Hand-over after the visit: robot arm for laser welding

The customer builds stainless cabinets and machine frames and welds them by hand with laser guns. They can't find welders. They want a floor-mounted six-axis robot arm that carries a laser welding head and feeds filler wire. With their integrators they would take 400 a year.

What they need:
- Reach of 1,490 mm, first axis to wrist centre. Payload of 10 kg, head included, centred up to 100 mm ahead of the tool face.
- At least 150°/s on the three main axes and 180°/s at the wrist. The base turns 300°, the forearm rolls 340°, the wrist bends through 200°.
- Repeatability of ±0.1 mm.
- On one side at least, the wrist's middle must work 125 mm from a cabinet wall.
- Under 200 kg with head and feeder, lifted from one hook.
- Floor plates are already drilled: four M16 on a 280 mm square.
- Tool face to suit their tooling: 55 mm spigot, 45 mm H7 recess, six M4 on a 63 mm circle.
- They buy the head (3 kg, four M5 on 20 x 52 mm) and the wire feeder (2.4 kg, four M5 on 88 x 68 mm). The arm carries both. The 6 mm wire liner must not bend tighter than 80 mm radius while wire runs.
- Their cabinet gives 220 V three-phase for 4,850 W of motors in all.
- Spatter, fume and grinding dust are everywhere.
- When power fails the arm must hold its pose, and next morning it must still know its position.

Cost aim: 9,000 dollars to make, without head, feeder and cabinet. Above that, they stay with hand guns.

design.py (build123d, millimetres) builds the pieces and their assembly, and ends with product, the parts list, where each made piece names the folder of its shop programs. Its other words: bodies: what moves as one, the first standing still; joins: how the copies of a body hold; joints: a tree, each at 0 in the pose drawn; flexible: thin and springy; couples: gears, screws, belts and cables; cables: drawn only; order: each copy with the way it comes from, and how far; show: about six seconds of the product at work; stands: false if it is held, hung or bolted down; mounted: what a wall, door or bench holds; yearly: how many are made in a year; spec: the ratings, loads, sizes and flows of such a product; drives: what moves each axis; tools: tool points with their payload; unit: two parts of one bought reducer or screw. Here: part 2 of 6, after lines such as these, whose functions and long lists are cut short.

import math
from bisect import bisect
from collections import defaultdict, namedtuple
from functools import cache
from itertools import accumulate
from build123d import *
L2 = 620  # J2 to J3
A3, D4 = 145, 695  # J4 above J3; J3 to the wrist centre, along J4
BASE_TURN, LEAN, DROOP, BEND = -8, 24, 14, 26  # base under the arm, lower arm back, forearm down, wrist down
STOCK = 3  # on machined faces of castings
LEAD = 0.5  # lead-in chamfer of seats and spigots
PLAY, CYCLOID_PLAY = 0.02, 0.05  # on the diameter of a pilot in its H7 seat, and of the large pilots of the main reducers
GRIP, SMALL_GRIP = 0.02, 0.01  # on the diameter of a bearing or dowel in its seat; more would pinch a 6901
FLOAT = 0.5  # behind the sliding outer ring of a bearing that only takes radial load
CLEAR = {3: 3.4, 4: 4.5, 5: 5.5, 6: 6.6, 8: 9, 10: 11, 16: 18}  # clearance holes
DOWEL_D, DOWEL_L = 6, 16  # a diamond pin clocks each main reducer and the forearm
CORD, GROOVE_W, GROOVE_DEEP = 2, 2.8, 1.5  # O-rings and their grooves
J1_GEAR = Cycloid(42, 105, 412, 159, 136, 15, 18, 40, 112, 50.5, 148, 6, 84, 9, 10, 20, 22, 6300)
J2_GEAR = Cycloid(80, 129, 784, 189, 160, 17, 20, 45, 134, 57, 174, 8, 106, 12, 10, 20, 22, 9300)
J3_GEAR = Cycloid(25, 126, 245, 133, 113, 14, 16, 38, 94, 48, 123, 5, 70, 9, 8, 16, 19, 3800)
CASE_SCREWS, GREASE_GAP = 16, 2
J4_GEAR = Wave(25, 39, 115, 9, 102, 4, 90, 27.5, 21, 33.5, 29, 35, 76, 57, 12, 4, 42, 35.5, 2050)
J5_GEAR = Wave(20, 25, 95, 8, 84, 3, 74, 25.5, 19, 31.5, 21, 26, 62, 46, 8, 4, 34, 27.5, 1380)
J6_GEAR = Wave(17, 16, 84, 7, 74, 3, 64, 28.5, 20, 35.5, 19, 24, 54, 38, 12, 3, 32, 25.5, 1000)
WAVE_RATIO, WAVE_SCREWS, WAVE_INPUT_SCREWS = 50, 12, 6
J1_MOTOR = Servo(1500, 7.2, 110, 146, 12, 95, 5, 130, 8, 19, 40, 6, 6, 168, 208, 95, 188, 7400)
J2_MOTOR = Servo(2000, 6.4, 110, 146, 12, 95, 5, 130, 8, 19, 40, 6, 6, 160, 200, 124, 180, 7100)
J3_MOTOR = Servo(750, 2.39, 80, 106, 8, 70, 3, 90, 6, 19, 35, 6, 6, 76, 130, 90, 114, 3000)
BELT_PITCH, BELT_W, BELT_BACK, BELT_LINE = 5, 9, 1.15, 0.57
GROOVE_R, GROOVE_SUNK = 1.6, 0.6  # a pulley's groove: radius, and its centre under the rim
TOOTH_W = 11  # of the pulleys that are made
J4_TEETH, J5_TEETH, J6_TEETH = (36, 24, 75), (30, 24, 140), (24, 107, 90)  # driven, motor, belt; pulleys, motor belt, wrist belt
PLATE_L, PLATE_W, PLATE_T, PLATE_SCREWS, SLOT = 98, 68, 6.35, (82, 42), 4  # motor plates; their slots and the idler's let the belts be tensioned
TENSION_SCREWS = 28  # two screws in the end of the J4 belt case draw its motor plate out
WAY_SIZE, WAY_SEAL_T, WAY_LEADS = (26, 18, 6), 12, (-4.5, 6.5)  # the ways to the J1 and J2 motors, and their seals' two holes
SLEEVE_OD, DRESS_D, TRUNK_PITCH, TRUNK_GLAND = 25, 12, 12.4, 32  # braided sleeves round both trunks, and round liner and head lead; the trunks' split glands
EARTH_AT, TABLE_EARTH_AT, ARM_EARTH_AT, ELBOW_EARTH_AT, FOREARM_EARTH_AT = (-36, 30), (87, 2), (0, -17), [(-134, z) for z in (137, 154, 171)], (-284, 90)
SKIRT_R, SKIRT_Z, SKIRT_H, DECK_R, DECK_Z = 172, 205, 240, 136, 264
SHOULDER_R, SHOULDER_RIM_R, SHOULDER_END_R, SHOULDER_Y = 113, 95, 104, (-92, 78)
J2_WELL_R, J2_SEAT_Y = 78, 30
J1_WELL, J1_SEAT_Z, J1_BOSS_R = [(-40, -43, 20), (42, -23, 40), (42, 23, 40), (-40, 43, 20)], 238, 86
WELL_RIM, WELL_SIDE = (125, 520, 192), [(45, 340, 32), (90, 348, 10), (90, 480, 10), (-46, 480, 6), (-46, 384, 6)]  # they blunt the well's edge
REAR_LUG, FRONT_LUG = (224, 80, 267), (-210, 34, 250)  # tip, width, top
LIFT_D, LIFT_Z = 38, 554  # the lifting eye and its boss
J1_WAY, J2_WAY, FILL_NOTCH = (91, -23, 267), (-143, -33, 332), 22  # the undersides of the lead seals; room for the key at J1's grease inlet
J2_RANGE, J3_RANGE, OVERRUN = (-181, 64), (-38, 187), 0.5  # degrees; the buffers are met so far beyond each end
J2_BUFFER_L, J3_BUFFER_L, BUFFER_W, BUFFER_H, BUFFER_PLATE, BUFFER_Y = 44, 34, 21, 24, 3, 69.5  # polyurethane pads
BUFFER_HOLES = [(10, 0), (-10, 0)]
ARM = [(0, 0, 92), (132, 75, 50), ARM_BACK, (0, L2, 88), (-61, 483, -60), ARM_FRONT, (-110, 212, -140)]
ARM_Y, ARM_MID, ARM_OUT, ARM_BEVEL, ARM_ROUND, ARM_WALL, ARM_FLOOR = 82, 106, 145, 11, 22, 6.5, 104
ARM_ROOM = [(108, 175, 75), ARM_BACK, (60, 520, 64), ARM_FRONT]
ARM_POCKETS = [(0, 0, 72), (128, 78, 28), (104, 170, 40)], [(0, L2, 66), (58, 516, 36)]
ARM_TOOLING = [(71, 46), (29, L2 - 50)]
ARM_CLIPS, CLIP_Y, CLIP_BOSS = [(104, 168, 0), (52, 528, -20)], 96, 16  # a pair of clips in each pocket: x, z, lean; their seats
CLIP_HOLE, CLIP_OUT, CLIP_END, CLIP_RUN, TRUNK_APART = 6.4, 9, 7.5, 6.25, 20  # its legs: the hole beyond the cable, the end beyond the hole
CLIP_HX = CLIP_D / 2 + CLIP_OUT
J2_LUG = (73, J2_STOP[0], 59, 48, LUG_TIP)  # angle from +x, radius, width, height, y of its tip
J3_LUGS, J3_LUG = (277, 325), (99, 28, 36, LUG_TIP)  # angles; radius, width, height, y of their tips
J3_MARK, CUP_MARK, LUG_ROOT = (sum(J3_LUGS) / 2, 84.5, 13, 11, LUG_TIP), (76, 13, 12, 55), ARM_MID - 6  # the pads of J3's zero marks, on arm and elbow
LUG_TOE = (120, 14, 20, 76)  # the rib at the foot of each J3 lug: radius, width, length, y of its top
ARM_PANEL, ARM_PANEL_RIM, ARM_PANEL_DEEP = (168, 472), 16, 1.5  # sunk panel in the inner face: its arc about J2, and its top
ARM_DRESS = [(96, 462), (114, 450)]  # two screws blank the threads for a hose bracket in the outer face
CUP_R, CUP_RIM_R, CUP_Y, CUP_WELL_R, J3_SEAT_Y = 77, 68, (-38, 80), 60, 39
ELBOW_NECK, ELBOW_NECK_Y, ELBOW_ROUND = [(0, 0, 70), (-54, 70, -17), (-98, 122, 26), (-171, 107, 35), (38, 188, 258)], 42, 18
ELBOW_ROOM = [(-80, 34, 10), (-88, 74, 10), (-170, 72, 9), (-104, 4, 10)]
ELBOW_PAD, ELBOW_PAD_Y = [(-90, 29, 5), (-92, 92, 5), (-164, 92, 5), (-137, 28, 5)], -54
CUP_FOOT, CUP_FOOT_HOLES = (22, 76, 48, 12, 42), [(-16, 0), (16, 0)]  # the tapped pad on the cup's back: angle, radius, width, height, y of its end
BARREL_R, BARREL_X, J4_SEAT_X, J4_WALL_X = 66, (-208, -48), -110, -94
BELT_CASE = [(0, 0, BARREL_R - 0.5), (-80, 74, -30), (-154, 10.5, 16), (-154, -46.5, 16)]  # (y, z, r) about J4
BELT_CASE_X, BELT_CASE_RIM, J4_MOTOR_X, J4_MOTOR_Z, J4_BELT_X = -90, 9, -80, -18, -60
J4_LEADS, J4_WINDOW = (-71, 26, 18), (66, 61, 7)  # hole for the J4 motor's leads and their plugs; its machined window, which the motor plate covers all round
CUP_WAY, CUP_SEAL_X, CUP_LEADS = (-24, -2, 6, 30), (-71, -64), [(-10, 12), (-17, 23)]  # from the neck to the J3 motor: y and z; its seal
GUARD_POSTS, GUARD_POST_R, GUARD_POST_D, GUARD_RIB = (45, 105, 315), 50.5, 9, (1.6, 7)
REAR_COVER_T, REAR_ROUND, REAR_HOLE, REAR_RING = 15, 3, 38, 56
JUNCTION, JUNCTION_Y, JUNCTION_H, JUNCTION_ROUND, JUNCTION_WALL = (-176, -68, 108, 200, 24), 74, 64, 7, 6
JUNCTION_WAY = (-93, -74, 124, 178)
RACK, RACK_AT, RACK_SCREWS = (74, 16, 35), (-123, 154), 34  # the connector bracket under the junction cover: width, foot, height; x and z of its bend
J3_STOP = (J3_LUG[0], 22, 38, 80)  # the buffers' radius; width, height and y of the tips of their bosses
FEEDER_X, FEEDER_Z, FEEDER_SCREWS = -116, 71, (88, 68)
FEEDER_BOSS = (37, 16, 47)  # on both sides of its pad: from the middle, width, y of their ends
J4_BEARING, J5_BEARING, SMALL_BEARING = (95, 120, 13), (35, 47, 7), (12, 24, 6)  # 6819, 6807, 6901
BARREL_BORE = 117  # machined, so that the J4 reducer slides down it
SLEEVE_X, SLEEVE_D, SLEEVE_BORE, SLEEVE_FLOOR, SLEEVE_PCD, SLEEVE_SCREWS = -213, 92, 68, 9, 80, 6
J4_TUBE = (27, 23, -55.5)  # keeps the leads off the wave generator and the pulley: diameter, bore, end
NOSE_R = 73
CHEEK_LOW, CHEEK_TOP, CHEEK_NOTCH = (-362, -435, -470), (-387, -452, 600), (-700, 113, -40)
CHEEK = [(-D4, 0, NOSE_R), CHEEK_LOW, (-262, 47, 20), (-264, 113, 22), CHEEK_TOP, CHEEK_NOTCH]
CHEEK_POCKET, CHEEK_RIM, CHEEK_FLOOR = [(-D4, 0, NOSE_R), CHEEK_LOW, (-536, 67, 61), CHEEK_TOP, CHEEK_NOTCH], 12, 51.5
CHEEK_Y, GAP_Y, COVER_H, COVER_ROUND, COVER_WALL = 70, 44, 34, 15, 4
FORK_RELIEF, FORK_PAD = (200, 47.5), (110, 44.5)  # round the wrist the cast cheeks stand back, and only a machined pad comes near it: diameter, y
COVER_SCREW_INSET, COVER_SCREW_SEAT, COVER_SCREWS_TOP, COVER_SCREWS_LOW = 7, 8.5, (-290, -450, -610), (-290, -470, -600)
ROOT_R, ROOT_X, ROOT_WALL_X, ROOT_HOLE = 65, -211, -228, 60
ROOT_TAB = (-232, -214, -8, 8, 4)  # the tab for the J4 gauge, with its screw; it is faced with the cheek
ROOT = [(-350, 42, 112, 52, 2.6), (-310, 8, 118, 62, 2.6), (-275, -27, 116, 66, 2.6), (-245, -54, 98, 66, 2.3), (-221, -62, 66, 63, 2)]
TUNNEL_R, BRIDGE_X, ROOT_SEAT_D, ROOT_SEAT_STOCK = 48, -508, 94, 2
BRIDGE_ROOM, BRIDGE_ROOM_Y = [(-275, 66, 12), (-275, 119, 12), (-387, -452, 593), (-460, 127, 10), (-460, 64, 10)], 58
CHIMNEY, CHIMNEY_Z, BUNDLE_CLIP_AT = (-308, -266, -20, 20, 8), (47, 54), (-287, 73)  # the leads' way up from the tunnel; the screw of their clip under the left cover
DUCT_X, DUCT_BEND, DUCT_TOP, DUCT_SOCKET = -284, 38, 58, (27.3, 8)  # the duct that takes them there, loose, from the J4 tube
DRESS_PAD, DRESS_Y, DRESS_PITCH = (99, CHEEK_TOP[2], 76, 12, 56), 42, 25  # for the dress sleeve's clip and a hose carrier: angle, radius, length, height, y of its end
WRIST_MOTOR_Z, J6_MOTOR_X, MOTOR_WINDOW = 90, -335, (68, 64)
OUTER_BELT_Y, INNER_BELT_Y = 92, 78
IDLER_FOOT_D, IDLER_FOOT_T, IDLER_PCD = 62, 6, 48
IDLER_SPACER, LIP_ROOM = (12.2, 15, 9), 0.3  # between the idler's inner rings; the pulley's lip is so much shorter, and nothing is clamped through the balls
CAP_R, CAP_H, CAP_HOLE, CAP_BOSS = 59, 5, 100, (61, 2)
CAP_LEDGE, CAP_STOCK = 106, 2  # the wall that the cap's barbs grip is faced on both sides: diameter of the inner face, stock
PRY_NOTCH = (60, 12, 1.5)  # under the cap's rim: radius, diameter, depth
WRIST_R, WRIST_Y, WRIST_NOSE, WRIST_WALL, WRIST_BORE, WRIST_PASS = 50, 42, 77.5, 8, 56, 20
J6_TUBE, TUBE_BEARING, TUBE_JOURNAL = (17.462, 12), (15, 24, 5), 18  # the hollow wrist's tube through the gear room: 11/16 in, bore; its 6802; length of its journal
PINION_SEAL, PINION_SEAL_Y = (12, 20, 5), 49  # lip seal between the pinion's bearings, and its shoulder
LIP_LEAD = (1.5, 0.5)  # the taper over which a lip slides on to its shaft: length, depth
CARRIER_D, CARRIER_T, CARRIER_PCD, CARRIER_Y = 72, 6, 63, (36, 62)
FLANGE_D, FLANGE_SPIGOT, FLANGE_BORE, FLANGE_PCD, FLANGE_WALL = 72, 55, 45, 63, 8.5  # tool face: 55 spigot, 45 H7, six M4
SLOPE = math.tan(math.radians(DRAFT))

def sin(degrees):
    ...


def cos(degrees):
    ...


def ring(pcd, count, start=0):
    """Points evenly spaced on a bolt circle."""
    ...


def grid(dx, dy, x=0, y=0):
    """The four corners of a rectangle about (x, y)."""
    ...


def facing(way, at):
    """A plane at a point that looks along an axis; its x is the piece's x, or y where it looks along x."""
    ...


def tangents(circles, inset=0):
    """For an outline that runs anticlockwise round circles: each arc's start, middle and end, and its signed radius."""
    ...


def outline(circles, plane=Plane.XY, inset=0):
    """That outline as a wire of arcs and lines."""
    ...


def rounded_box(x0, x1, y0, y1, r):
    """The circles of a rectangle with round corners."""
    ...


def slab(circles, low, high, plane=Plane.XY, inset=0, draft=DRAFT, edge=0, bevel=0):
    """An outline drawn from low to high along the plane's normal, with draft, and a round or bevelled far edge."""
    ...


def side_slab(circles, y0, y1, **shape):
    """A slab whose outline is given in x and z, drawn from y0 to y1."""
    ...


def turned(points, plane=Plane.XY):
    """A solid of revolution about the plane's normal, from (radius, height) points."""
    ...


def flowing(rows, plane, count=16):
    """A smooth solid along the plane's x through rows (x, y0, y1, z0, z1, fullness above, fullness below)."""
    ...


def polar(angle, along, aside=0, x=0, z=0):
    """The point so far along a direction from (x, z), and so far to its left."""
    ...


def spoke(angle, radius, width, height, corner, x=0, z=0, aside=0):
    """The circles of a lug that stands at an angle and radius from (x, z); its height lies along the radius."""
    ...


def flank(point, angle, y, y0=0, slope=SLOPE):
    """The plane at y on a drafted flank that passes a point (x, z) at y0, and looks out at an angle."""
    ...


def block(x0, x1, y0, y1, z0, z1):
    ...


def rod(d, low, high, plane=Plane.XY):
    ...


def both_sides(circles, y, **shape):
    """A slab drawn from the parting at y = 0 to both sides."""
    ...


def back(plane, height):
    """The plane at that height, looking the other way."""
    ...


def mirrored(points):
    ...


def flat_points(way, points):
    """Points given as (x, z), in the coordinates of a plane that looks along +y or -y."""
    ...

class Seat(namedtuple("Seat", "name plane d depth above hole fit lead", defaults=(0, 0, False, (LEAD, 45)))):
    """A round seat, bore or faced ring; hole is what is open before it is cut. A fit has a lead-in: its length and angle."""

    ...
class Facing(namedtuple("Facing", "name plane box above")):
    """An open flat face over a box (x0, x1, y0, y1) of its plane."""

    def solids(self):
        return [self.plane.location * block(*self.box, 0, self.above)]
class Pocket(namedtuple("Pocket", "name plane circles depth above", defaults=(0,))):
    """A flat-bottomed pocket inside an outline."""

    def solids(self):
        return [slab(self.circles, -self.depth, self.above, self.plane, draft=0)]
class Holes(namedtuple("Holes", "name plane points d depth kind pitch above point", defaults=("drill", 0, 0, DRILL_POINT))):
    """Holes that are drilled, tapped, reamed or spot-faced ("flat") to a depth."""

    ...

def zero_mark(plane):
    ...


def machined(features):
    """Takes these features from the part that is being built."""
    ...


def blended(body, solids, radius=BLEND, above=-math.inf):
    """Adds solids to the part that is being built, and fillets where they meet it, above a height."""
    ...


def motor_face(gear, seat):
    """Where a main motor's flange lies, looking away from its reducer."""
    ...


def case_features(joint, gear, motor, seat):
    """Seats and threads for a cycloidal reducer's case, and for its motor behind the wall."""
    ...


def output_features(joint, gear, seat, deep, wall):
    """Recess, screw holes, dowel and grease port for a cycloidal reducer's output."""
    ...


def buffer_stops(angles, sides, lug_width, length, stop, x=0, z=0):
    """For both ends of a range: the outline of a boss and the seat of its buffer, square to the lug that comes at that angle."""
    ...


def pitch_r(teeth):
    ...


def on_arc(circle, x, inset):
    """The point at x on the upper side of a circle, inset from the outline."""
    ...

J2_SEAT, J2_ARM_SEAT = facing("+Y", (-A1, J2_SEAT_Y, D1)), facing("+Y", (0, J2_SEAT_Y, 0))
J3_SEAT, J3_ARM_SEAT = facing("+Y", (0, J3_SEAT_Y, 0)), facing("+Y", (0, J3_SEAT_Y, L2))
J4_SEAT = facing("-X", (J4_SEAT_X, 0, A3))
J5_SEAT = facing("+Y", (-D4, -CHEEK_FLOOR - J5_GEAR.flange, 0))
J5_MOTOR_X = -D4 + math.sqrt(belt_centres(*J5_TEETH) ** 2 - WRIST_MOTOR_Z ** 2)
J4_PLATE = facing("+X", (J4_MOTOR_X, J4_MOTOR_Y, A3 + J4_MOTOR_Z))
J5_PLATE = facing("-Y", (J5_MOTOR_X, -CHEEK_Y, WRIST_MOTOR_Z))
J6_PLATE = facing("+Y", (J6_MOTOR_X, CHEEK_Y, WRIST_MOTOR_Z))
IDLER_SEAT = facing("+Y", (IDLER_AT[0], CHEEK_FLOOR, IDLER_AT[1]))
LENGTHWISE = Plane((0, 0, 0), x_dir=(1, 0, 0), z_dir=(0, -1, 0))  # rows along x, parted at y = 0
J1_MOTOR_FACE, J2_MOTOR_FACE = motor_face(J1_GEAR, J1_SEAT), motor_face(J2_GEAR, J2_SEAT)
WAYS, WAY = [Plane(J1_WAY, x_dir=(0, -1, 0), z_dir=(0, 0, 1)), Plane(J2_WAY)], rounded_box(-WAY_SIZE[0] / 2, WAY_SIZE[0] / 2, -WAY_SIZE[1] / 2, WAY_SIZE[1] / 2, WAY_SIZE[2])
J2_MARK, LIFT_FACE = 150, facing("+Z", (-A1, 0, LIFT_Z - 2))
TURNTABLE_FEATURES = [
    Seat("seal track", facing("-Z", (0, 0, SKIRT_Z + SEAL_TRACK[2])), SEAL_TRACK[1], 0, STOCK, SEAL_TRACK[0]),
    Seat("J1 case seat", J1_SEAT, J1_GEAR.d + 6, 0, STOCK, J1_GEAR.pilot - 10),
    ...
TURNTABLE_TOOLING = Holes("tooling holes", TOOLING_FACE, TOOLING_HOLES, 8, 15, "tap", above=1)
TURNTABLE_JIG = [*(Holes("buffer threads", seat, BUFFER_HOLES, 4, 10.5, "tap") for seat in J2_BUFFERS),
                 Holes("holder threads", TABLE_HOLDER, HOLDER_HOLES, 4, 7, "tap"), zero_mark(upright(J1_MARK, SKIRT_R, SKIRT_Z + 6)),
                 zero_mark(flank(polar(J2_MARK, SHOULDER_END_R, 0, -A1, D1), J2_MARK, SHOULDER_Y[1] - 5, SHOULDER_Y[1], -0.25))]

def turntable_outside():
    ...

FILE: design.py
@cache
def turntable_rooms():
    """The hollow under the deck with its cable ways and the J1 well, and the two sides of the shoulder."""
    wall, floor = SKIRT_R - 10, J1_MOTOR_FACE.origin.Z + STOCK
    pilot, seat = J1_GEAR.pilot / 2 - STOCK, J1_SEAT_Z - STOCK
    chamber = J1_SEAT_Z + J1_GEAR.rear + GREASE_GAP - STOCK
    with BuildPart() as under:
        add(turned([(0, SKIRT_Z), (wall, SKIRT_Z), (wall, seat - 6), (wall - 6, seat), (pilot, seat), (pilot, chamber), (J1_MOTOR.pilot / 2 - STOCK, chamber),
                    (J1_MOTOR.pilot / 2 - STOCK, floor + 5), (0, floor + 5)]))
        with BuildSketch(Plane.XZ.rotated((0, 0, 158))):
            Polygon((J1_BOSS_R, seat - 2), (152, seat - 2), (126, DECK_Z - 10), (119, DECK_Z - 10), (106, 288), (J1_BOSS_R + 8, 288), align=None)
        revolve(axis=Axis.Z, revolution_arc=200)
        add(block(J1_BOSS_R - 6, 125, J1_WAY[1] - 21, 0, J1_WAY[2] - 1, 300), mode=Mode.SUBTRACT)  # collar round the J1 leads' seal
        add(side_slab(rounded_box(106, REAR_LUG[0] - 9, SKIRT_Z + 6, REAR_LUG[2] - 6, 5), -31, 6, draft=0))  # into the rear lug
        add(side_slab(rounded_box(172, REAR_LUG[0] - 9, SKIRT_Z + 6, REAR_LUG[2] - 6, 5), 0, 29, draft=0))
        add([side_slab(rounded_box(118, 180, SKIRT_Z + 6, SKIRT_H, 5), 0, 29, draft=0), side_slab(rounded_box(93, 112, SKIRT_Z + 6, SKIRT_H + 2, 3), -10, 10, draft=0)])  # room for the bends
        add(slab(J1_WELL, floor, LIFT_Z, draft=0))
        add(rod(2 * WELL_RIM[2], -80, 80, facing("+Y", (WELL_RIM[0], 0, WELL_RIM[1]))) & block(-80, 110, -80, 80, floor, LIFT_Z))
        add(side_slab(WELL_SIDE, 34, 79, draft=0))
        add(side_slab(rounded_box(-FILL_NOTCH / 2, FILL_NOTCH / 2, floor, 360, 2), 50, 85, draft=0))  # it drains the well too
        add(slab(WAY, seat - 2 - J1_WAY[2], WAY_SEAL_T + 8, WAYS[0], draft=0))  # to the J1 motor's plugs
        add(side_slab([(94, 287, 6), (76, 326, 6), (76, 287, 6)], J1_WAY[1] - WAY_SIZE[0] / 2, J1_WAY[1] + WAY_SIZE[0] / 2, draft=0))
        add(side_slab([(-101, 262, 8), (-101, 322, 8), (-154, 324, 8), (-115, 272, 8)], -52, 34, draft=0))  # hollows under the shoulder
        add(side_slab([(-79, 286, 7), (-79, 368, 7), (-122, 328, 8), (-106, 286, 7)], -76, 20, draft=0))
        add(side_slab([(-79, 286, 7), (-79, 320, 7), (-122, 319, 8), (-106, 286, 7)], 10, 54, draft=0))
        add(side_slab([(-116, 308, 8), (-116, 330, 8), (-143, 327, 8)], -72, -50, draft=0))  # keeps the wall even under the J2 motor's well
        add(slab(WAY, -8, 30, WAYS[1], draft=0))  # to the J2 motor's plugs
    face = J2_MOTOR_FACE.origin.Y - J2_SEAT_Y - STOCK
    pilot, chamber = J2_GEAR.pilot / 2 - STOCK, -J2_GEAR.rear - GREASE_GAP + STOCK
    rim, end, shroud = SHOULDER_Y[0] - J2_SEAT_Y, SHOULDER_Y[1] - J2_SEAT_Y, J2_GEAR.d / 2 + 2
    shoulder = turned([(0, rim - 25), (J2_WELL_R + 2, rim - 25), (J2_WELL_R + 1, rim + 10), (J2_WELL_R + 12, rim + 36), (J2_WELL_R + 12, face - 6), (J2_WELL_R + 6, face),
                       (J2_MOTOR.pilot / 2 - STOCK, face), (J2_MOTOR.pilot / 2 - STOCK, chamber), (pilot, chamber), (pilot, STOCK), (shroud, STOCK), (shroud + 0.6, end + 25), (0, end + 25)], J2_SEAT)
    return under.part, shoulder


def make_turntable():
    with BuildPart() as turntable:
        add(turntable_outside())
        for room in turntable_rooms():
            add(room, mode=Mode.SUBTRACT)
        machined([TURNTABLE_TOOLING, *TURNTABLE_FEATURES, *TURNTABLE_JIG])
    return turntable.part


# ================================================================ Lower arm
ARM_RECESS = J2_SEAT_Y + J2_GEAR.out_z - ARM_Y
J2_HEADS, J3_HEADS = facing("+Y", (0, ARM_FLOOR, 0)), facing("+Y", (0, ARM_FLOOR, L2))
CLIP_FACE, ARM_FACE = facing("+Y", (0, CLIP_Y, 0)), facing("+Y", (0, ARM_OUT, 0))
CLIP_SCREWS = [(x + s * cos(lean), z - s * sin(lean)) for x, z, lean in ARM_CLIPS for s in (TRUNK_APART / 2 + CLIP_HX, -TRUNK_APART / 2 - CLIP_HX)]
ARM_JIG = [Holes("clip threads", CLIP_FACE, flat_points("+Y", CLIP_SCREWS), 6, 9.5, "tap"), Holes("earth thread", J3_HEADS, [ARM_EARTH_AT], 4, 8.5, "tap"),
           Holes("dress threads", ARM_FACE, flat_points("+Y", ARM_DRESS), 5, ARM_WALL + 2, "tap"),
           zero_mark(flank(polar(J2_MARK + LEAN, ARM[0][2]), J2_MARK + LEAN, ARM_Y + ARM_BEVEL + 4, ARM_MID)),
           zero_mark(flank(polar(J3_MARK[0], J3_MARK[1] + J3_MARK[3] / 2, 0, 0, L2), J3_MARK[0], J3_MARK[4] + 5, LUG_ROOT))]
ARM_FEATURES = [
    *output_features("J2", J2_GEAR, J2_ARM_SEAT, ARM_RECESS, ARM_FLOOR - ARM_Y - ARM_RECESS),
    *output_features("J3", J3_GEAR, J3_ARM_SEAT, ARM_RECESS, ARM_FLOOR - ARM_Y - ARM_RECESS),
    Holes("tooling holes", facing("-Y", (0, ARM_Y, 0)), ARM_TOOLING, CLEAR[6], ARM_FLOOR + STOCK - ARM_Y + 1),
    Holes("clip seats", CLIP_FACE, flat_points("+Y", CLIP_SCREWS), CLIP_BOSS + 3, 0, "flat", above=STOCK),
    Seat("J2 screw seats", J2_HEADS, J2_GEAR.out_pcd + 22, 0, STOCK),
    Seat("J3 screw seats", J3_HEADS, J3_GEAR.out_pcd + 20, 0, STOCK)]


@cache
def lower_arm_outside():
    with BuildPart() as body:
        add(side_slab(ARM, ARM_MID, ARM_Y, bevel=ARM_BEVEL))
        add(side_slab(ARM, ARM_MID, ARM_OUT, edge=ARM_ROUND))
        panel = side_slab(ARM, ARM_Y, ARM_Y + ARM_PANEL_DEEP, inset=ARM_PANEL_RIM, draft=30) & side_slab(rounded_box(-50, 200, 100, ARM_PANEL[1], 5), ARM_Y, ARM_Y + ARM_PANEL_DEEP, draft=30)
        add(panel - turned([(0, ARM_Y), (ARM_PANEL[0], ARM_Y), (ARM_PANEL[0] + 2, ARM_Y + 3), (0, ARM_Y + 3)], facing("+Y", (0, 0, 0))), mode=Mode.SUBTRACT)
        add(side_slab(spoke(*J2_LUG[:4], 4), LUG_ROOT, J2_LUG[4], edge=2))
        for angle in J3_LUGS:
            add(side_slab(spoke(angle, *J3_LUG[:3], 4, 0, L2), LUG_ROOT, J3_LUG[3], edge=2))
            add(side_slab(spoke(angle, *LUG_TOE[:3], 5, 0, L2), LUG_ROOT, LUG_TOE[3], edge=3))
        add(side_slab(spoke(*J3_MARK[:4], 3, 0, L2), LUG_ROOT, J3_MARK[4]))
    return body.part


@cache
def lower_arm_room():
    """The hollow that the harness runs through, and the pockets round the two bolt circles."""
    with BuildPart() as room:
        add(side_slab(ARM_ROOM, ARM_MID + 4, ARM_Y + ARM_PANEL_DEEP + ARM_WALL, inset=ARM_WALL + 0.5, bevel=8))
        add(side_slab(ARM_ROOM, ARM_MID + 4, ARM_OUT - ARM_WALL, inset=ARM_WALL + 0.5, edge=ARM_ROUND - ARM_WALL))
        for pocket in ARM_POCKETS:
            add(side_slab(pocket, ARM_OUT + 20, ARM_FLOOR + STOCK, inset=-1, edge=4))
        add([rod(CLIP_BOSS, ARM_Y, CLIP_Y + 2, facing("+Y", (x, 0, z))) for x, z in CLIP_SCREWS], mode=Mode.SUBTRACT)
    return room.part


def make_lower_arm():
    with BuildPart() as arm:
        add(lower_arm_outside())
        add(lower_arm_room(), mode=Mode.SUBTRACT)
        machined(ARM_FEATURES + ARM_JIG)
    return arm.part


# ================================================================ Elbow
J3_MOTOR_FACE = motor_face(J3_GEAR, J3_SEAT)
J3_MEETS = [lug - LEAN - DROOP + end for lug, end in zip(J3_LUGS, (J3_RANGE[0] - OVERRUN, J3_RANGE[1] + OVERRUN - 360))]
J3_BOSSES, J3_BUFFERS = zip(*buffer_stops(J3_MEETS, (-1, 1), J3_LUG[1], J3_BUFFER_L, J3_STOP))
J3_STOP_RIB = [J3_BOSSES[0][0], J3_BOSSES[0][3], J3_BOSSES[1][2], J3_BOSSES[1][1]]  # braces the back of each boss against the other
CUP_MARK_AT = J3_MARK[0] - LEAN - DROOP
J3_FILL = (0, -49)
J4_OPENING = rounded_box(-J4_WINDOW[0] / 2, J4_WINDOW[0] / 2, -J4_WINDOW[1] / 2, J4_WINDOW[1] / 2, J4_WINDOW[2])
J4_AXIS, REAR_FACE, BARREL_FACE = facing("+X", (0, 0, A3)), facing("+X", (BARREL_X[1], 0, A3)), facing("-X", (BARREL_X[0], 0, A3))
JUNCTION_FACE, FEEDER_FACE = facing("+Y", (0, JUNCTION_Y, 0)), facing("+Z", (FEEDER_X, 0, A3 + FEEDER_Z))
_rim = tangents(BELT_CASE, BELT_CASE_RIM / 2)
REAR_HOLES = [*(((BARREL_R - 5) * cos(a), (BARREL_R - 5) * sin(a)) for a in (-60, 20, 100)), *(arc[1] for arc in _rim[2:]),
              tuple((u + v) / 2 for u, v in zip(_rim[3][2], _rim[0][0]))]
JUNCTION_HOLES = flat_points("+Y", [arc[1] for arc in tangents(rounded_box(*JUNCTION), 7)])
RACK_SEAT = Plane((RACK_AT[0], JUNCTION_Y, RACK_AT[1]), x_dir=(0, 0, -1), z_dir=(0, 1, 0))
RACK_HOLES = [(side * RACK_SCREWS / 2, 5 - RACK[1]) for side in (1, -1)]
ELBOW_FEATURES = [
    Seat("J3 case seat", J3_SEAT, J3_GEAR.d + 1, 0, STOCK, J3_GEAR.pilot - 10),
    Facing("cup rim", facing("+Y", (0, CUP_Y[1], 0)), (-CUP_R, CUP_R, -CUP_R, CUP_R), STOCK),
    Seat("J3 motor seat", J3_MOTOR_FACE, 2 * CUP_WELL_R - 5, 0, STOCK, J3_MOTOR.pilot - 10),
    *case_features("J3", J3_GEAR, J3_MOTOR, J3_SEAT),
    Holes("J3 grease inlet", J3_MOTOR_FACE, [J3_FILL], 10, J3_GEAR.wall + 2, "tap", 1),
    Facing("junction face", JUNCTION_FACE, (JUNCTION[0] - 4, JUNCTION[1] + 4, -JUNCTION[3] - 4, -JUNCTION[2] + 4), STOCK),
    Holes("cover and earth threads", JUNCTION_FACE, JUNCTION_HOLES + mirrored(ELBOW_EARTH_AT), 4, 9, "tap"),
    Holes("connector threads", RACK_SEAT, RACK_HOLES, 3, 7, "tap"),
    Seat("barrel face", BARREL_FACE, 2 * BARREL_R + 30, 0, STOCK, 100),
    Seat("J4 bearing seat", BARREL_FACE, J4_BEARING[1] + PLAY, J4_BEARING[2] + FLOAT, 0, 100, True),
    Seat("barrel bore", J4_SEAT.offset(STOCK), BARREL_BORE, 0, J4_SEAT_X - STOCK - BARREL_X[0] - J4_BEARING[2], BARREL_BORE - 3 * STOCK),
    Seat("J4 flange seat", J4_SEAT, J4_GEAR.d + 0.6, 0, STOCK, J4_GEAR.body - 10),
    Seat("J4 reducer pilot", J4_SEAT, J4_GEAR.body, J4_WALL_X - J4_SEAT_X + 1, fit=True),
    Holes("J4 flange threads", J4_SEAT, ring(J4_GEAR.pcd, WAVE_SCREWS), 4, 8.5, "tap"),
    Facing("rear face", REAR_FACE, (-175, BARREL_R + 2, -BARREL_R - 1, BARREL_R + 2), STOCK),
    Pocket("J4 plate seat", J4_PLATE, rounded_box(-PLATE_L / 2 - 1.5, PLATE_L / 2 + 8, -PLATE_W / 2 - 0.5, PLATE_W / 2 + 0.5, 7), 0, 2),
    Pocket("J4 motor window", J4_PLATE, J4_OPENING, 14),
    Holes("J4 plate threads", J4_PLATE, grid(*PLATE_SCREWS), 4, 15, "tap"),
    Holes("J4 leads", J4_AXIS.offset(J4_MOTOR_X + 2), [J4_LEADS[:2]], J4_LEADS[2], 16),
    Holes("rear cover threads", REAR_FACE, REAR_HOLES, 4, 9, "tap"),
    Facing("feeder pad", FEEDER_FACE, (-62, 62, -50, 50), STOCK + 1),
    Holes("feeder threads", FEEDER_FACE, grid(*FEEDER_SCREWS), 5, 11.5, "tap")]
GUARD_HOLES, TENSION_HOLES = [polar(angle, GUARD_POST_R) for angle in GUARD_POSTS], [(0, TENSION_SCREWS / 2), (0, -TENSION_SCREWS / 2)]
TENSION_FACE = facing("-Y", (J4_MOTOR_X + PLATE_T / 2, BELT_CASE[2][0] - BELT_CASE[2][2], A3 + J4_MOTOR_Z))
CUP_PAD = [flank(polar(CUP_MARK_AT, CUP_MARK[0] + CUP_MARK[2] / 2), CUP_MARK_AT, CUP_MARK[3] - y) for y in (5, 15, 31)]
CUP_FOOT_SEAT = flank(polar(CUP_FOOT[0], CUP_FOOT[1] + CUP_FOOT[3] / 2), CUP_FOOT[0], CUP_FOOT[4] - 12)

ELBOW_JIG = [*(Holes("buffer threads", seat, BUFFER_HOLES, 4, 10.5, "tap") for seat in J3_BUFFERS),
             Holes("guard threads", J4_AXIS.offset(J4_WALL_X), GUARD_HOLES, 4, 12.5, "tap"), Holes("tension screws", TENSION_FACE, TENSION_HOLES, CLEAR[3], BELT_CASE_RIM + 0.5),
             *(Holes("gauge thread", seat, [(0, 0)], 4, 6, "tap") for seat in CUP_PAD[1:]), Holes("pad threads", CUP_FOOT_SEAT, CUP_FOOT_HOLES, 4, 6, "tap"),
             zero_mark(CUP_PAD[0]), zero_mark(facing("+Z", (BARREL_X[0] + 4, 0, A3 + BARREL_R)))]


@cache
def elbow_outside():
    with BuildPart() as belt_case:
        add(slab(BELT_CASE, BELT_CASE_X - 6, BARREL_X[1] + STOCK, J4_AXIS, draft=0))
        with BuildSketch(Plane.XY):  # draft on its front
            Polygon((BELT_CASE_X - 110 * SLOPE, 0), (BELT_CASE_X + 70 * SLOPE, -180), (BELT_CASE_X - 20, -180), (BELT_CASE_X - 20, 0), align=None)
        extrude(amount=2 * A3, mode=Mode.SUBTRACT)
    with BuildPart() as body:
        add(both_sides(ELBOW_NECK, ELBOW_NECK_Y, edge=ELBOW_ROUND))
        blended(body, turned([(0, BARREL_X[0] - STOCK), (BARREL_R, BARREL_X[0] - STOCK), (BARREL_R, BARREL_X[1] + STOCK), (0, BARREL_X[1] + STOCK)], J4_AXIS), 8)
        blended(body, both_sides(rounded_box(FEEDER_X - 54, FEEDER_X + 54, A3 + 20, A3 + FEEDER_Z + STOCK, 4), 43))
        add(belt_case.part)
        add(turned([(0, CUP_Y[0]), (CUP_RIM_R - 2, CUP_Y[0]), (CUP_RIM_R, CUP_Y[0] + 2), (CUP_R - 3, -14), (CUP_R, 0), (CUP_R - 2, CUP_Y[1] + STOCK), (0, CUP_Y[1] + STOCK)], facing("+Y", (0, 0, 0))))
        add(side_slab(ELBOW_PAD, -10, ELBOW_PAD_Y, edge=2))
        add(side_slab(rounded_box(*JUNCTION), 0, JUNCTION_Y + STOCK, inset=-JUNCTION_Y * SLOPE))
        add([side_slab(boss, 0, J3_STOP[3]) for boss in J3_BOSSES])
        add(side_slab(J3_STOP_RIB, 0, J3_STOP[3] - 4, inset=0.5))
        add(side_slab(spoke(CUP_MARK_AT, *CUP_MARK[:3], 2), 0, CUP_MARK[3]))
        add(side_slab(spoke(*CUP_FOOT[:4], 4), 0, CUP_FOOT[4], edge=2))
        for x in (FEEDER_X - FEEDER_BOSS[0], FEEDER_X + FEEDER_BOSS[0]):
            add(both_sides(rounded_box(x - FEEDER_BOSS[1] / 2, x + FEEDER_BOSS[1] / 2, A3 + 35, A3 + FEEDER_Z - 1, 6), FEEDER_BOSS[2], edge=3))
    return body.part


@cache
def elbow_rooms():
    """The barrel with its belt case, neck and cable ways, and the two sides of the J3 cup."""
    front, rear, bore = BARREL_X[0] - STOCK, BARREL_X[1] + STOCK, BARREL_BORE / 2 - STOCK
    pilot, room = J4_GEAR.body / 2 - STOCK, BARREL_R - BELT_CASE_RIM - 1
    with BuildPart() as barrel:
        add(turned([(0, front), (bore, front), (bore, J4_SEAT_X - STOCK),
                    (pilot, J4_SEAT_X - STOCK), (pilot, J4_WALL_X), (room, J4_WALL_X), (room, rear), (0, rear)], J4_AXIS))
        add(slab(BELT_CASE, J4_MOTOR_X + 2, rear, J4_AXIS, inset=BELT_CASE_RIM, draft=0))
        add(slab(J4_OPENING, -16, 4, J4_PLATE, inset=STOCK, draft=0))
        add(side_slab(rounded_box(*JUNCTION_WAY, 6), 30, JUNCTION_Y + STOCK, draft=0))
        add(slab([(-80, 48, 4), (-67, 51.5, 4), (-79, 61.5, 4)], A3 - 18, A3 + 18, draft=0))  # its mouth, flared for the leads' bends
        add(side_slab(ELBOW_ROOM, -30, 30, draft=0))
        add(side_slab(rounded_box(J4_WALL_X + 1, -75, 66, 100, 5), -22, 14, draft=0))  # from the belt case into the neck
        add(side_slab(rounded_box(-90, -48, *CUP_WAY[2:], 6), *CUP_WAY[:2], draft=0))  # from the neck to the J3 motor's plugs
    face = J3_MOTOR_FACE.origin.Y - J3_SEAT_Y - STOCK
    pilot, chamber = J3_GEAR.pilot / 2 - STOCK, -J3_GEAR.rear - GREASE_GAP + STOCK
    rim, end, shroud = CUP_Y[0] - J3_SEAT_Y, CUP_Y[1] - J3_SEAT_Y, J3_GEAR.d / 2 + 2
    cup = turned([(0, rim - 20), (CUP_WELL_R + 1.5, rim - 20), (CUP_WELL_R, face), (J3_MOTOR.pilot / 2 - STOCK, face), (J3_MOTOR.pilot / 2 - STOCK, chamber),
                  (pilot, chamber), (pilot, STOCK), (shroud, STOCK), (shroud + 0.6, end + 20), (0, end + 20)], J3_SEAT)
    return barrel.part, cup


def make_elbow():
    with BuildPart() as elbow:
        add(elbow_outside())
        for room in elbow_rooms():
            add(room, mode=Mode.SUBTRACT)
        machined(ELBOW_FEATURES + ELBOW_JIG)
    return elbow.part


# ================================================================ Forearm
ROOT_FACE, ROOT_HEADS = facing("+X", (ROOT_X, 0, 0)), facing("-X", (ROOT_WALL_X, 0, 0))
COVER_HOLES = [*(on_arc(CHEEK_TOP, x, COVER_SCREW_INSET) for x in COVER_SCREWS_TOP), *(on_arc(CHEEK_LOW, x, COVER_SCREW_INSET) for x in COVER_SCREWS_LOW),
               (-D4 - (NOSE_R - COVER_SCREW_INSET) * cos(35), -(NOSE_R - COVER_SCREW_INSET) * sin(35))]
SLEEVE_HOLES, SLEEVE_DOWEL = ring(SLEEVE_PCD, SLEEVE_SCREWS, 30), (SLEEVE_PCD / 2, 0)
IDLER_HOLES = ring(IDLER_PCD, 4, -15)  # a key reaches each between or beside the belts
DRESS_SEAT, DRESS_HOLES = flank(polar(DRESS_PAD[0], DRESS_PAD[1] + DRESS_PAD[3] / 2, 0, *CHEEK_TOP[:2]), DRESS_PAD[0], DRESS_Y), [(k * DRESS_PITCH, 0) for k in (1, 0, -1)]
J5_MARK = 156  # on the wrist, from +x
ROOT_TAB_FACE = facing("-Y", (sum(ROOT_TAB[:2]) / 2, -CHEEK_Y, 0))


def cheek_features(way, side, plate):
    rim, seat = facing(way, (0, side * CHEEK_Y, 0)), facing(way, (-D4, side * CHEEK_FLOOR, 0))
    return [Facing("cover face", rim, (-D4 - NOSE_R - 4, ROOT_X, *sorted((side * 80, -side * 152))), STOCK),
            Holes("cover threads", rim, flat_points(way, COVER_HOLES), 4, 7.5, "tap"),
            Holes("motor plate threads", plate, grid(*PLATE_SCREWS), 4, 8.5, "tap"),
            Seat("J5 flange seat", seat, J5_GEAR.d + 5, 0, STOCK, J5_GEAR.body - 10),
            Seat("J5 bore", seat, J5_GEAR.body, CHEEK_FLOOR - GAP_Y + 1, fit=True),
            Seat("fork pad", back(seat, FORK_PAD[1] - CHEEK_FLOOR), FORK_PAD[0] + 6, 0, STOCK + 1, J5_GEAR.body - 10),
            Holes("J5 flange threads", seat, ring(J5_GEAR.pcd, WAVE_SCREWS if side < 0 else 6), 3, CHEEK_FLOOR - GAP_Y + 1, "tap")]


FOREARM_FEATURES = [
    *cheek_features("+Y", 1, J6_PLATE),
    Seat("idler seat", IDLER_SEAT, IDLER_FOOT_D + 8, 0, STOCK),
    Holes("idler threads", IDLER_SEAT, IDLER_HOLES, 4, CHEEK_FLOOR - GAP_Y + 3.5, "tap"),
    *cheek_features("-Y", -1, J5_PLATE),
    Holes("earth thread", facing("-Y", (0, -CHEEK_Y, 0)), [FOREARM_EARTH_AT], 4, 8.5, "tap"),
    Holes("clip thread", facing("-Y", (0, -CHEEK_Y, 0)), [BUNDLE_CLIP_AT], 6, CHEEK_Y - BRIDGE_ROOM_Y + 3, "tap"),
    Holes("gauge thread", ROOT_TAB_FACE, [(0, 0)], 4, 7, "tap"),
    Seat("root spigot", ROOT_FACE.offset(BARREL_X[0] - ROOT_X), 2 * ROOT_R + 10, 0, STOCK, ROOT_HOLE - 4),
    Seat("root face", ROOT_FACE, 2 * ROOT_R + 24, 0, BARREL_X[0] - ROOT_X, J4_BEARING[0] + 7),
    Seat("sleeve recess", ROOT_FACE.offset(BARREL_X[0] - ROOT_X), J4_BEARING[0], BARREL_X[0] - SLEEVE_X, 0, ROOT_HOLE - 4, True),
    Seat("sleeve screw seats", ROOT_HEADS, ROOT_SEAT_D, 0, ROOT_SEAT_STOCK + 1, ROOT_HOLE - 4),
    Holes("sleeve screws", ROOT_FACE.offset(SLEEVE_X - ROOT_X), SLEEVE_HOLES, CLEAR[6], SLEEVE_X - ROOT_WALL_X + 1),
    Holes("sleeve dowel", ROOT_FACE.offset(SLEEVE_X - ROOT_X), [SLEEVE_DOWEL], DOWEL_D, DOWEL_L / 2 + 0.5, "ream")]
FOREARM_JIG = [Holes("dress threads", DRESS_SEAT, DRESS_HOLES, 6, 10, "tap"), zero_mark(facing("+Z", (ROOT_X - 4, 0, ROOT_R))),
               zero_mark(flank(polar(J5_MARK + BEND, NOSE_R, 0, -D4), J5_MARK + BEND, FORK_RELIEF[1] + 4, CHEEK_Y, -SLOPE))]


@cache
def forearm_outside():
    with BuildPart() as body:
        add(both_sides(CHEEK, CHEEK_Y + STOCK, inset=-CHEEK_Y * SLOPE))
        add(flowing([(x, low, high, -half, half, n, n) for x, low, high, half, n in ROOT], LENGTHWISE, 12))
        add(rod(2 * ROOT_R, ROOT_WALL_X - 2 - ROOT_X, BARREL_X[0] + STOCK - ROOT_X, ROOT_FACE))
        add(side_slab(spoke(*DRESS_PAD[:4], 3, *CHEEK_TOP[:2]), 0, DRESS_PAD[4]))
        add(side_slab(rounded_box(*ROOT_TAB), -50, -CHEEK_Y - STOCK))
        for side in (1, -1):
            add(side_slab(CHEEK_POCKET, side * (CHEEK_Y + STOCK + 1), side * (CHEEK_FLOOR + STOCK), inset=CHEEK_RIM, edge=3), mode=Mode.SUBTRACT)
    return body.part


@cache
def forearm_rooms():
    """The gap of the fork with the tunnel on the J4 axis, and the motor room in the bridge."""
    with BuildPart() as fork:
        add(slab(rounded_box(-D4 - NOSE_R - 40, BRIDGE_X, -GAP_Y, GAP_Y, 14), -NOSE_R - 20, 165, draft=0))
        add([rod(2 * TUNNEL_R, BRIDGE_X - 14, ROOT_WALL_X - ROOT_SEAT_STOCK, Plane.YZ), rod(ROOT_HOLE, ROOT_WALL_X - 10, ROOT_X + 30, Plane.YZ)])
        j5 = facing("+Y", (-D4, 0, 0))
        add(rod(FORK_RELIEF[0], -FORK_RELIEF[1], FORK_RELIEF[1], j5))
        add([rod(FORK_PAD[0], *sorted((side * (FORK_PAD[1] - STOCK), side * CHEEK_FLOOR)), j5) for side in (1, -1)], mode=Mode.SUBTRACT)
        add(rod(J5_GEAR.body - 2 * STOCK, -CHEEK_FLOOR - STOCK, CHEEK_FLOOR + STOCK, j5))
    with BuildPart() as bridge:
        add(side_slab(BRIDGE_ROOM, -BRIDGE_ROOM_Y, BRIDGE_ROOM_Y, draft=0))
        add(side_slab(rounded_box(BRIDGE_X + 9, -450, 55, 128, 10), -30, 30, draft=0))
        for x in (J6_MOTOR_X, round(J5_MOTOR_X)):
            window = rounded_box(x - MOTOR_WINDOW[0] / 2, x + MOTOR_WINDOW[0] / 2, WRIST_MOTOR_Z - MOTOR_WINDOW[1] / 2, WRIST_MOTOR_Z + MOTOR_WINDOW[1] / 2, 6)
            add(side_slab(window, -CHEEK_Y - STOCK, CHEEK_Y + STOCK, draft=0))
        add(slab(rounded_box(*CHIMNEY), 36, 62, draft=0))
    return fork.part, bridge.part


def make_forearm():
    with BuildPart() as forearm:
        add(forearm_outside())
        for room in forearm_rooms():
            add(room, mode=Mode.SUBTRACT)
        machined(FOREARM_FEATURES + FOREARM_JIG)
    return forearm.part


# ================================================================ Covers, each with its rim on z = 0
RIM, CAP_Z = facing("-Z", (0, 0, 0)), COVER_H + CAP_BOSS[1]
CAP_LEDGE_FACE = facing("-Z", (-D4, 0, COVER_H - COVER_WALL))


def cover_outside(circles, height, edge):
    return slab(circles, -STOCK, height, inset=-STOCK * SLOPE, edge=edge)


def cover_casting(circles, height, edge, wall, bosses, rim=None):
    """A cast shell with stock on its rim and a boss for each screw."""
    with BuildPart() as hollow:
        add(slab(circles, -STOCK - 1, height - wall, inset=(rim or wall) - (STOCK + 1) * SLOPE, edge=max(edge - wall, 3)))
        for x, y in bosses:
            add(turned([(0, -STOCK - 2), (6, -STOCK - 2), (7, height), (0, height)], Plane((x, y, 0))), mode=Mode.SUBTRACT)
    with BuildPart() as shell:
        add(cover_outside(circles, height, edge))
        add(hollow.part, mode=Mode.SUBTRACT)
    return shell.part


def rim_facing(circles):
    box = outline(circles).bounding_box()
    return Facing("rim", RIM, (round(box.min.X) - 4, round(box.max.X) + 4, -round(box.max.Y) - 4, -round(box.min.Y) + 4), STOCK)


def side_cover(side):
    """Outline, screws and machining of the forearm's cover on the motor side (-1), or of its mirror image (1)."""
    circles, holes = (CHEEK, COVER_HOLES) if side < 0 else (mirrored(CHEEK), mirrored(COVER_HOLES))
    boss, r = Plane((-D4, 0, CAP_Z)), CAP_BOSS[0] + 2
    return circles, holes, [rim_facing(circles), Holes("screw holes", RIM, mirrored(holes), CLEAR[4], COVER_SCREW_SEAT + 2),
                            Holes("screw seats", Plane.XY.offset(COVER_H), holes, 8, COVER_H - COVER_SCREW_SEAT, "flat", above=CAP_BOSS[1]),
                            Facing("cap seat", boss, (-r, r, -r, r), CAP_STOCK), Seat("cap ledge", CAP_LEDGE_FACE, CAP_LEDGE, 0, CAP_STOCK + 1, CAP_HOLE - 10),
                            Seat("cap hole", boss, CAP_HOLE, CAP_BOSS[1] + COVER_WALL + 1, fit=True), Holes("pry notch", boss, [(0, side * PRY_NOTCH[0])], *PRY_NOTCH[1:], "flat")]


def cap_boss():
    return turned([(0, COVER_H - 2), (CAP_BOSS[0] + 0.5, COVER_H - 2), (CAP_BOSS[0], CAP_Z + CAP_STOCK), (0, CAP_Z + CAP_STOCK)], Plane((-D4, 0, 0)))


@cache
def side_cover_casting(side):
    circles, holes, _ = side_cover(side)
    with BuildPart() as casting:
        add(cover_casting(circles, COVER_H, COVER_ROUND, COVER_WALL, holes))
        add(cap_boss())
        add(turned([(CAP_HOLE / 2 - 3, 0), (CAP_HOLE / 2 - 2, CAP_STOCK), (CAP_LEDGE / 2 - 1.5, CAP_STOCK), (CAP_LEDGE / 2 - 0.5, 0)], CAP_LEDGE_FACE))
    return casting.part


def make_left_cover():
    with BuildPart() as cover:
        add(side_cover_casting(-1))
        machined(side_cover(-1)[2])
    return cover.part


def make_right_cover():
    with BuildPart() as cover:
        add(side_cover_casting(1))
        machined(side_cover(1)[2])
    return cover.part


REAR_SUNK, REAR_BOSS = 3, [(0, REAR_COVER_T - 1), (REAR_RING / 2 + 1, REAR_COVER_T - 1), (REAR_RING / 2 - 1, REAR_COVER_T + 3), (0, REAR_COVER_T + 3)]
REAR_COVER_FEATURES = [rim_facing(BELT_CASE), Holes("screw holes", RIM, mirrored(REAR_HOLES), CLEAR[4], REAR_COVER_T + 1),
                       Holes("screw seats", Plane.XY.offset(REAR_COVER_T), REAR_HOLES, 11, REAR_SUNK, "flat"),
                       Seat("through hole", Plane.XY.offset(REAR_COVER_T + 3), REAR_HOLE, 9, fit=True)]


@cache
def rear_cover_casting():
    with BuildPart() as casting:
        add(cover_casting(BELT_CASE, REAR_COVER_T, REAR_ROUND, COVER_WALL, [], BELT_CASE_RIM))
        add(turned(REAR_BOSS))
    return casting.part


def make_rear_cover():
    with BuildPart() as cover:
        add(rear_cover_casting())
        machined(REAR_COVER_FEATURES)
    return cover.part


JUNCTION_OUTLINE = mirrored(rounded_box(*JUNCTION))
# The trunks leave by the cover's top, where they stay clear of the lower arm over all of J3's range
JUNCTION_TOP, JUNCTION_SEAT, JUNCTION_GLAND, BOND_GLAND = Plane.XY.offset(JUNCTION_H), 8, (-100, 154), (-146, 154)
OUTLET_X, OUTLET_H = (-110, -138), 46  # M12 sockets in its upper side, for the feeder and the head
OUTLET_SEATS = [Plane((x, OUTLET_H * SLOPE - JUNCTION[3], OUTLET_H), x_dir=(1, 0, 0), z_dir=(0, -1, SLOPE)) for x in OUTLET_X]
JUNCTION_COVER_FEATURES = [rim_facing(JUNCTION_OUTLINE), Holes("screw holes", RIM, mirrored(JUNCTION_HOLES), CLEAR[4], 12),
                           Holes("screw seats", JUNCTION_TOP, JUNCTION_HOLES, 8, JUNCTION_H - JUNCTION_SEAT, "flat"),
                           Holes("gland threads", JUNCTION_TOP, mirrored([JUNCTION_GLAND]), TRUNK_GLAND, JUNCTION_WALL + 3, "tap", 1.5, point=180),
                           Holes("gland threads", JUNCTION_TOP, mirrored([BOND_GLAND]), 12, JUNCTION_WALL + 3, "tap", 1.5)]
JUNCTION_COVER_JIG = [Holes("socket holes", seat, [(0, 0)], 12.2, JUNCTION_WALL + 3) for seat in OUTLET_SEATS]


@cache
def junction_cover_casting():
    return cover_casting(JUNCTION_OUTLINE, JUNCTION_H, JUNCTION_ROUND, JUNCTION_WALL, JUNCTION_HOLES)


def make_junction_cover():
    with BuildPart() as cover:
        add(junction_cover_casting())
        machined(JUNCTION_COVER_FEATURES + JUNCTION_COVER_JIG)
    return cover.part


# ================================================================ Turned pieces: profiles are (radius, z), outside first
def revolved(profile):
    """Revolves a profile about z, in the part that is being built."""
    add(turned(profile))


def pulley_rim(teeth):
    return pitch_r(teeth) - BELT_LINE


def grooves(teeth, low, high):
    """The round-bottomed grooves of an HTD 5M pulley; one lies on +x."""
    r = pulley_rim(teeth) - GROOVE_SUNK
    groove = rod(2 * GROOVE_R, low, high, Plane((r, 0, 0))) + block(r, r + 3, -GROOVE_R, GROOVE_R, low, high)
    return [Rot(0, 0, 360 * k / teeth) * groove for k in range(teeth)]


PULLEY_PILOT, PULLEY_WEB = 4.5, 4
J4_BELT_Z = J4_BELT_X - J4_SEAT_X - J4_GEAR.end  # the belt's middle above the reducer's input end
J5_BELT_Z = OUTER_BELT_Y + J5_SEAT.origin.Y - J5_GEAR.end


def input_pulley_profile(gear, teeth, belt_z):
    rim, pilot, low, top = pulley_rim(teeth), gear.in_d / 2, belt_z - TOOTH_W / 2, belt_z + TOOTH_W / 2
    hub = pilot + 3
    outside = [(hub, -PULLEY_PILOT), (hub, low), (rim, low), (rim, top)] if low > 0 else [(rim, low), (rim, top), (hub, top), (hub, top + 5)]
    return [*outside, (pilot + 0.5, outside[-1][1]), (pilot + 0.5, PULLEY_WEB), (gear.bore / 2, PULLEY_WEB), (gear.bore / 2, 0), (pilot, 0),
            (pilot, LEAD - PULLEY_PILOT), (pilot + LEAD, -PULLEY_PILOT)]


def input_pulley_holes(gear):
    return [Holes("screw holes", Plane.XY.offset(PULLEY_WEB), ring(gear.in_pcd, WAVE_INPUT_SCREWS), CLEAR[3], PULLEY_WEB + 0.5)]


def input_pulley(gear, teeth, belt_z):
    with BuildPart() as pulley:
        revolved(input_pulley_profile(gear, teeth, belt_z))
        add(grooves(teeth, belt_z - TOOTH_W / 2, belt_z + TOOTH_W / 2), mode=Mode.SUBTRACT)
        machined(input_pulley_holes(gear))
    return pulley.part


def make_j4_pulley():
    return input_pulley(J4_GEAR, J4_TEETH[0], J4_BELT_Z)


def make_j5_pulley():
    return input_pulley(J5_GEAR, J5_TEETH[0], J5_BELT_Z)


IDLER_L, IDLER_RELIEF_R, BEARING_LIP = OUTER_BELT_Y - INNER_BELT_Y + TOOTH_W, 16, 1.5  # it has no flange: the belts slide on from its end
IDLER_Z = INNER_BELT_Y - TOOTH_W / 2 - CHEEK_FLOOR  # its underside above the cheek's floor
IDLER_BEARINGS = (0, SMALL_BEARING[2] + IDLER_SPACER[2])
_rim, _seat, _floor = pulley_rim(J6_TEETH[0]), (SMALL_BEARING[1] - SMALL_GRIP) / 2, IDLER_BEARINGS[1] - LIP_ROOM
IDLER_PROFILE = [(_rim, 0), (_rim, TOOTH_W), (IDLER_RELIEF_R, TOOTH_W), (IDLER_RELIEF_R, IDLER_L - TOOTH_W), (_rim, IDLER_L - TOOTH_W), (_rim, IDLER_L),
                 (_seat + LEAD, IDLER_L), (_seat, IDLER_L - LEAD), (_seat, _floor), (_seat - BEARING_LIP, _floor),
                 (_seat - BEARING_LIP, SMALL_BEARING[2]), (_seat, SMALL_BEARING[2]), (_seat, LEAD), (_seat + LEAD, 0)]


def make_idler_pulley():
    with BuildPart() as pulley:
        revolved(IDLER_PROFILE)
        add(grooves(J6_TEETH[0], 0, TOOTH_W), mode=Mode.SUBTRACT)
        add(grooves(J6_TEETH[0], IDLER_L - TOOTH_W, IDLER_L), mode=Mode.SUBTRACT)
    return pulley.part


POST_TOP, _post = IDLER_Z + IDLER_BEARINGS[1] + SMALL_BEARING[2], SMALL_BEARING[0] / 2
POST_PROFILE = [(0, 0), (IDLER_FOOT_D / 2, 0), (IDLER_FOOT_D / 2, IDLER_FOOT_T), (_post + 1.75, IDLER_FOOT_T), (_post + 1.75, IDLER_Z), (_post, IDLER_Z),
                (_post, POST_TOP - LEAD), (_post - LEAD, POST_TOP), (0, POST_TOP)]
POST_THREAD, POST_SLOT_W = Holes("end thread", Plane.XY.offset(POST_TOP), [(0, 0)], 5, 10.5, "tap"), 4.763


def make_idler_post():
    with BuildPart() as post:
        revolved(POST_PROFILE)
        machined([POST_THREAD])
        with BuildSketch():
            with Locations(IDLER_HOLES):
                SlotCenterToCenter(SLOT, POST_SLOT_W)
        extrude(amount=IDLER_FOOT_T, mode=Mode.SUBTRACT)
    return post.part


SLEEVE_TOP, J4_BEARING_Z = J4_SEAT_X - SLEEVE_X, J4_SEAT_X - BARREL_X[0] - J4_BEARING[2]
_low, _floor, _seat = J4_GEAR.out_z - 3, J4_GEAR.out_z + SLEEVE_FLOOR, J4_BEARING[0] / 2
SLEEVE_PROFILE = [(SLEEVE_D / 2, _low), (SLEEVE_D / 2, J4_BEARING_Z - 5), (_seat + 3, J4_BEARING_Z - 5), (_seat + 3, J4_BEARING_Z), (_seat, J4_BEARING_Z),
                  (_seat, SLEEVE_TOP - LEAD), (_seat - LEAD, SLEEVE_TOP), (SLEEVE_BORE / 2, SLEEVE_TOP), (SLEEVE_BORE / 2, _floor), (J4_TUBE[0] / 2 + LEAD, _floor),
                  (J4_TUBE[0] / 2, _floor - LEAD), (J4_TUBE[0] / 2, J4_GEAR.out_z), (J4_GEAR.out_d / 2, J4_GEAR.out_z), (J4_GEAR.out_d / 2, _low + LEAD), (J4_GEAR.out_d / 2 + LEAD, _low)]
SLEEVE_FEATURES = [Holes("output screws", back(Plane.XY, J4_GEAR.out_z), ring(J4_GEAR.out_pcd, J4_GEAR.out_n), CLEAR[4], SLEEVE_FLOOR + 1),
                   Holes("forearm threads", Plane.XY.offset(SLEEVE_TOP), SLEEVE_HOLES, 6, 15.5, "tap"),
                   Holes("forearm dowel", Plane.XY.offset(SLEEVE_TOP), [SLEEVE_DOWEL], DOWEL_D - GRIP, DOWEL_L / 2, "ream")]


def make_j4_sleeve():
    with BuildPart() as sleeve:
        revolved(SLEEVE_PROFILE)
        machined(SLEEVE_FEATURES)
    return sleeve.part


TUBE_BARB, TUBE_GRIP, TUBE_COLLAR = 0.3, 0.04, 12  # the sleeve's floor lies between barb and collar
_r, _end, _seat = (J4_TUBE[0] + TUBE_GRIP) / 2, J4_TUBE[2], J4_GEAR.out_z
_top, _socket = _floor + TUBE_COLLAR, DUCT_SOCKET[0] / 2
J4_TUBE_PROFILE = [(_r - 0.8, _end), (_r - 0.3, _end + LEAD), (_r - 0.3, _seat - 3), (_r + TUBE_BARB, _seat - 0.6), (_r + TUBE_BARB, _seat - 0.1), (_r, _seat - 0.1),
                   (_r, _floor), (_r + 2.5, _floor), (_r + 2.5, _top), (_socket + LEAD, _top), (_socket, _top - LEAD), (_socket, _top - DUCT_SOCKET[1]),
                   (J4_TUBE[1] / 2, _top - DUCT_SOCKET[1]), (J4_TUBE[1] / 2, _end)]
DUCT_START = J4_SEAT_X - _top + DUCT_SOCKET[1]


def make_j4_tube():
    with BuildPart() as tube:
        revolved(J4_TUBE_PROFILE)
    return tube.part


def make_lead_duct():
    """It closes the leads' way from the elbow to the bridge against fume, and grips nothing."""
    with BuildPart() as duct:
        with BuildLine(Plane.XZ) as path:
            FilletPolyline((DUCT_START, 0), (DUCT_X, 0), (DUCT_X, DUCT_TOP), radius=DUCT_BEND)
        with BuildSketch(Plane.YZ.offset(DUCT_START)):
            Circle(J4_TUBE[0] / 2)
            Circle(J4_TUBE[1] / 2, mode=Mode.SUBTRACT)
        sweep(path=path.line)
        fillet(duct.faces().sort_by(Axis.Z)[-1].edges(), 0.9)
    return duct.part


# The tube is pressed into the flange up to its shoulder, and runs in a ball bearing right beside the lip seal
J6_TUBE_Z, J6_TUBE_SEAT = (-WRIST_NOSE - WRIST_R, J6_GEAR.out_z + FLANGE_WALL), TUBE_BEARING[0] - GRIP
(_low, _top), _r, _bore, _seat, _journal = J6_TUBE_Z, J6_TUBE[0] / 2, J6_TUBE[1] / 2, TUBE_BEARING[0] / 2, (TUBE_BEARING[0] - SMALL_GRIP) / 2
J6_TUBE_PROFILE = [(_journal - LIP_LEAD[1], _low), (_journal, _low + LIP_LEAD[0]), (_journal, _low + TUBE_JOURNAL), (_r, _low + TUBE_JOURNAL + 2),
                   (_r, J6_GEAR.out_z), (_seat, J6_GEAR.out_z), (_seat, _top - LEAD), (_seat - LEAD, _top),
                   (_bore + LEAD, _top), (_bore, _top - LEAD), (_bore, _low + LEAD), (_bore + LEAD, _low)]


def make_j6_tube():
    with BuildPart() as tube:
        revolved(J6_TUBE_PROFILE)
    return tube.part


def seal_groove(d, z):
    """The groove of an O-ring in a spigot."""
    return rod(d + 2, z - GROOVE_W / 2, z + GROOVE_W / 2) - rod(d - 2 * GROOVE_DEEP, z - GROOVE_W, z + GROOVE_W)

J5_BEARING_Y = WRIST_Y + CARRIER_T + 2
_spigot, _neck, _seat = (WRIST_BORE - PLAY) / 2, J5_BEARING[0] / 2, (SMALL_BEARING[1] - SMALL_GRIP) / 2
_seal, _floor = PINION_SEAL[1] / 2, CARRIER_Y[0] + SMALL_BEARING[2]
CARRIER_PROFILE = [(_spigot - LEAD, CARRIER_Y[0]), (_spigot, CARRIER_Y[0] + LEAD), (_spigot, WRIST_Y), (CARRIER_D / 2, WRIST_Y), (CARRIER_D / 2, WRIST_Y + CARRIER_T),
                   (_neck + 1.5, WRIST_Y + CARRIER_T), (_neck + 1.5, J5_BEARING_Y), (_neck, J5_BEARING_Y), (_neck, CARRIER_Y[1] - LEAD), (_neck - LEAD, CARRIER_Y[1]),
                   (_seat + 0.3, CARRIER_Y[1]), (_seat, CARRIER_Y[1] - 0.3), (_seat, CARRIER_Y[1] - SMALL_BEARING[2]), (_seal - 1, CARRIER_Y[1] - SMALL_BEARING[2]),
                   (_seal - 1, PINION_SEAL_Y), (_seal, PINION_SEAL_Y), (_seal, _floor + LIP_LEAD[0]), (_seal + LIP_LEAD[1], _floor), (_seat, _floor), (_seat, CARRIER_Y[0] + 0.3), (_seat + 0.3, CARRIER_Y[0])]
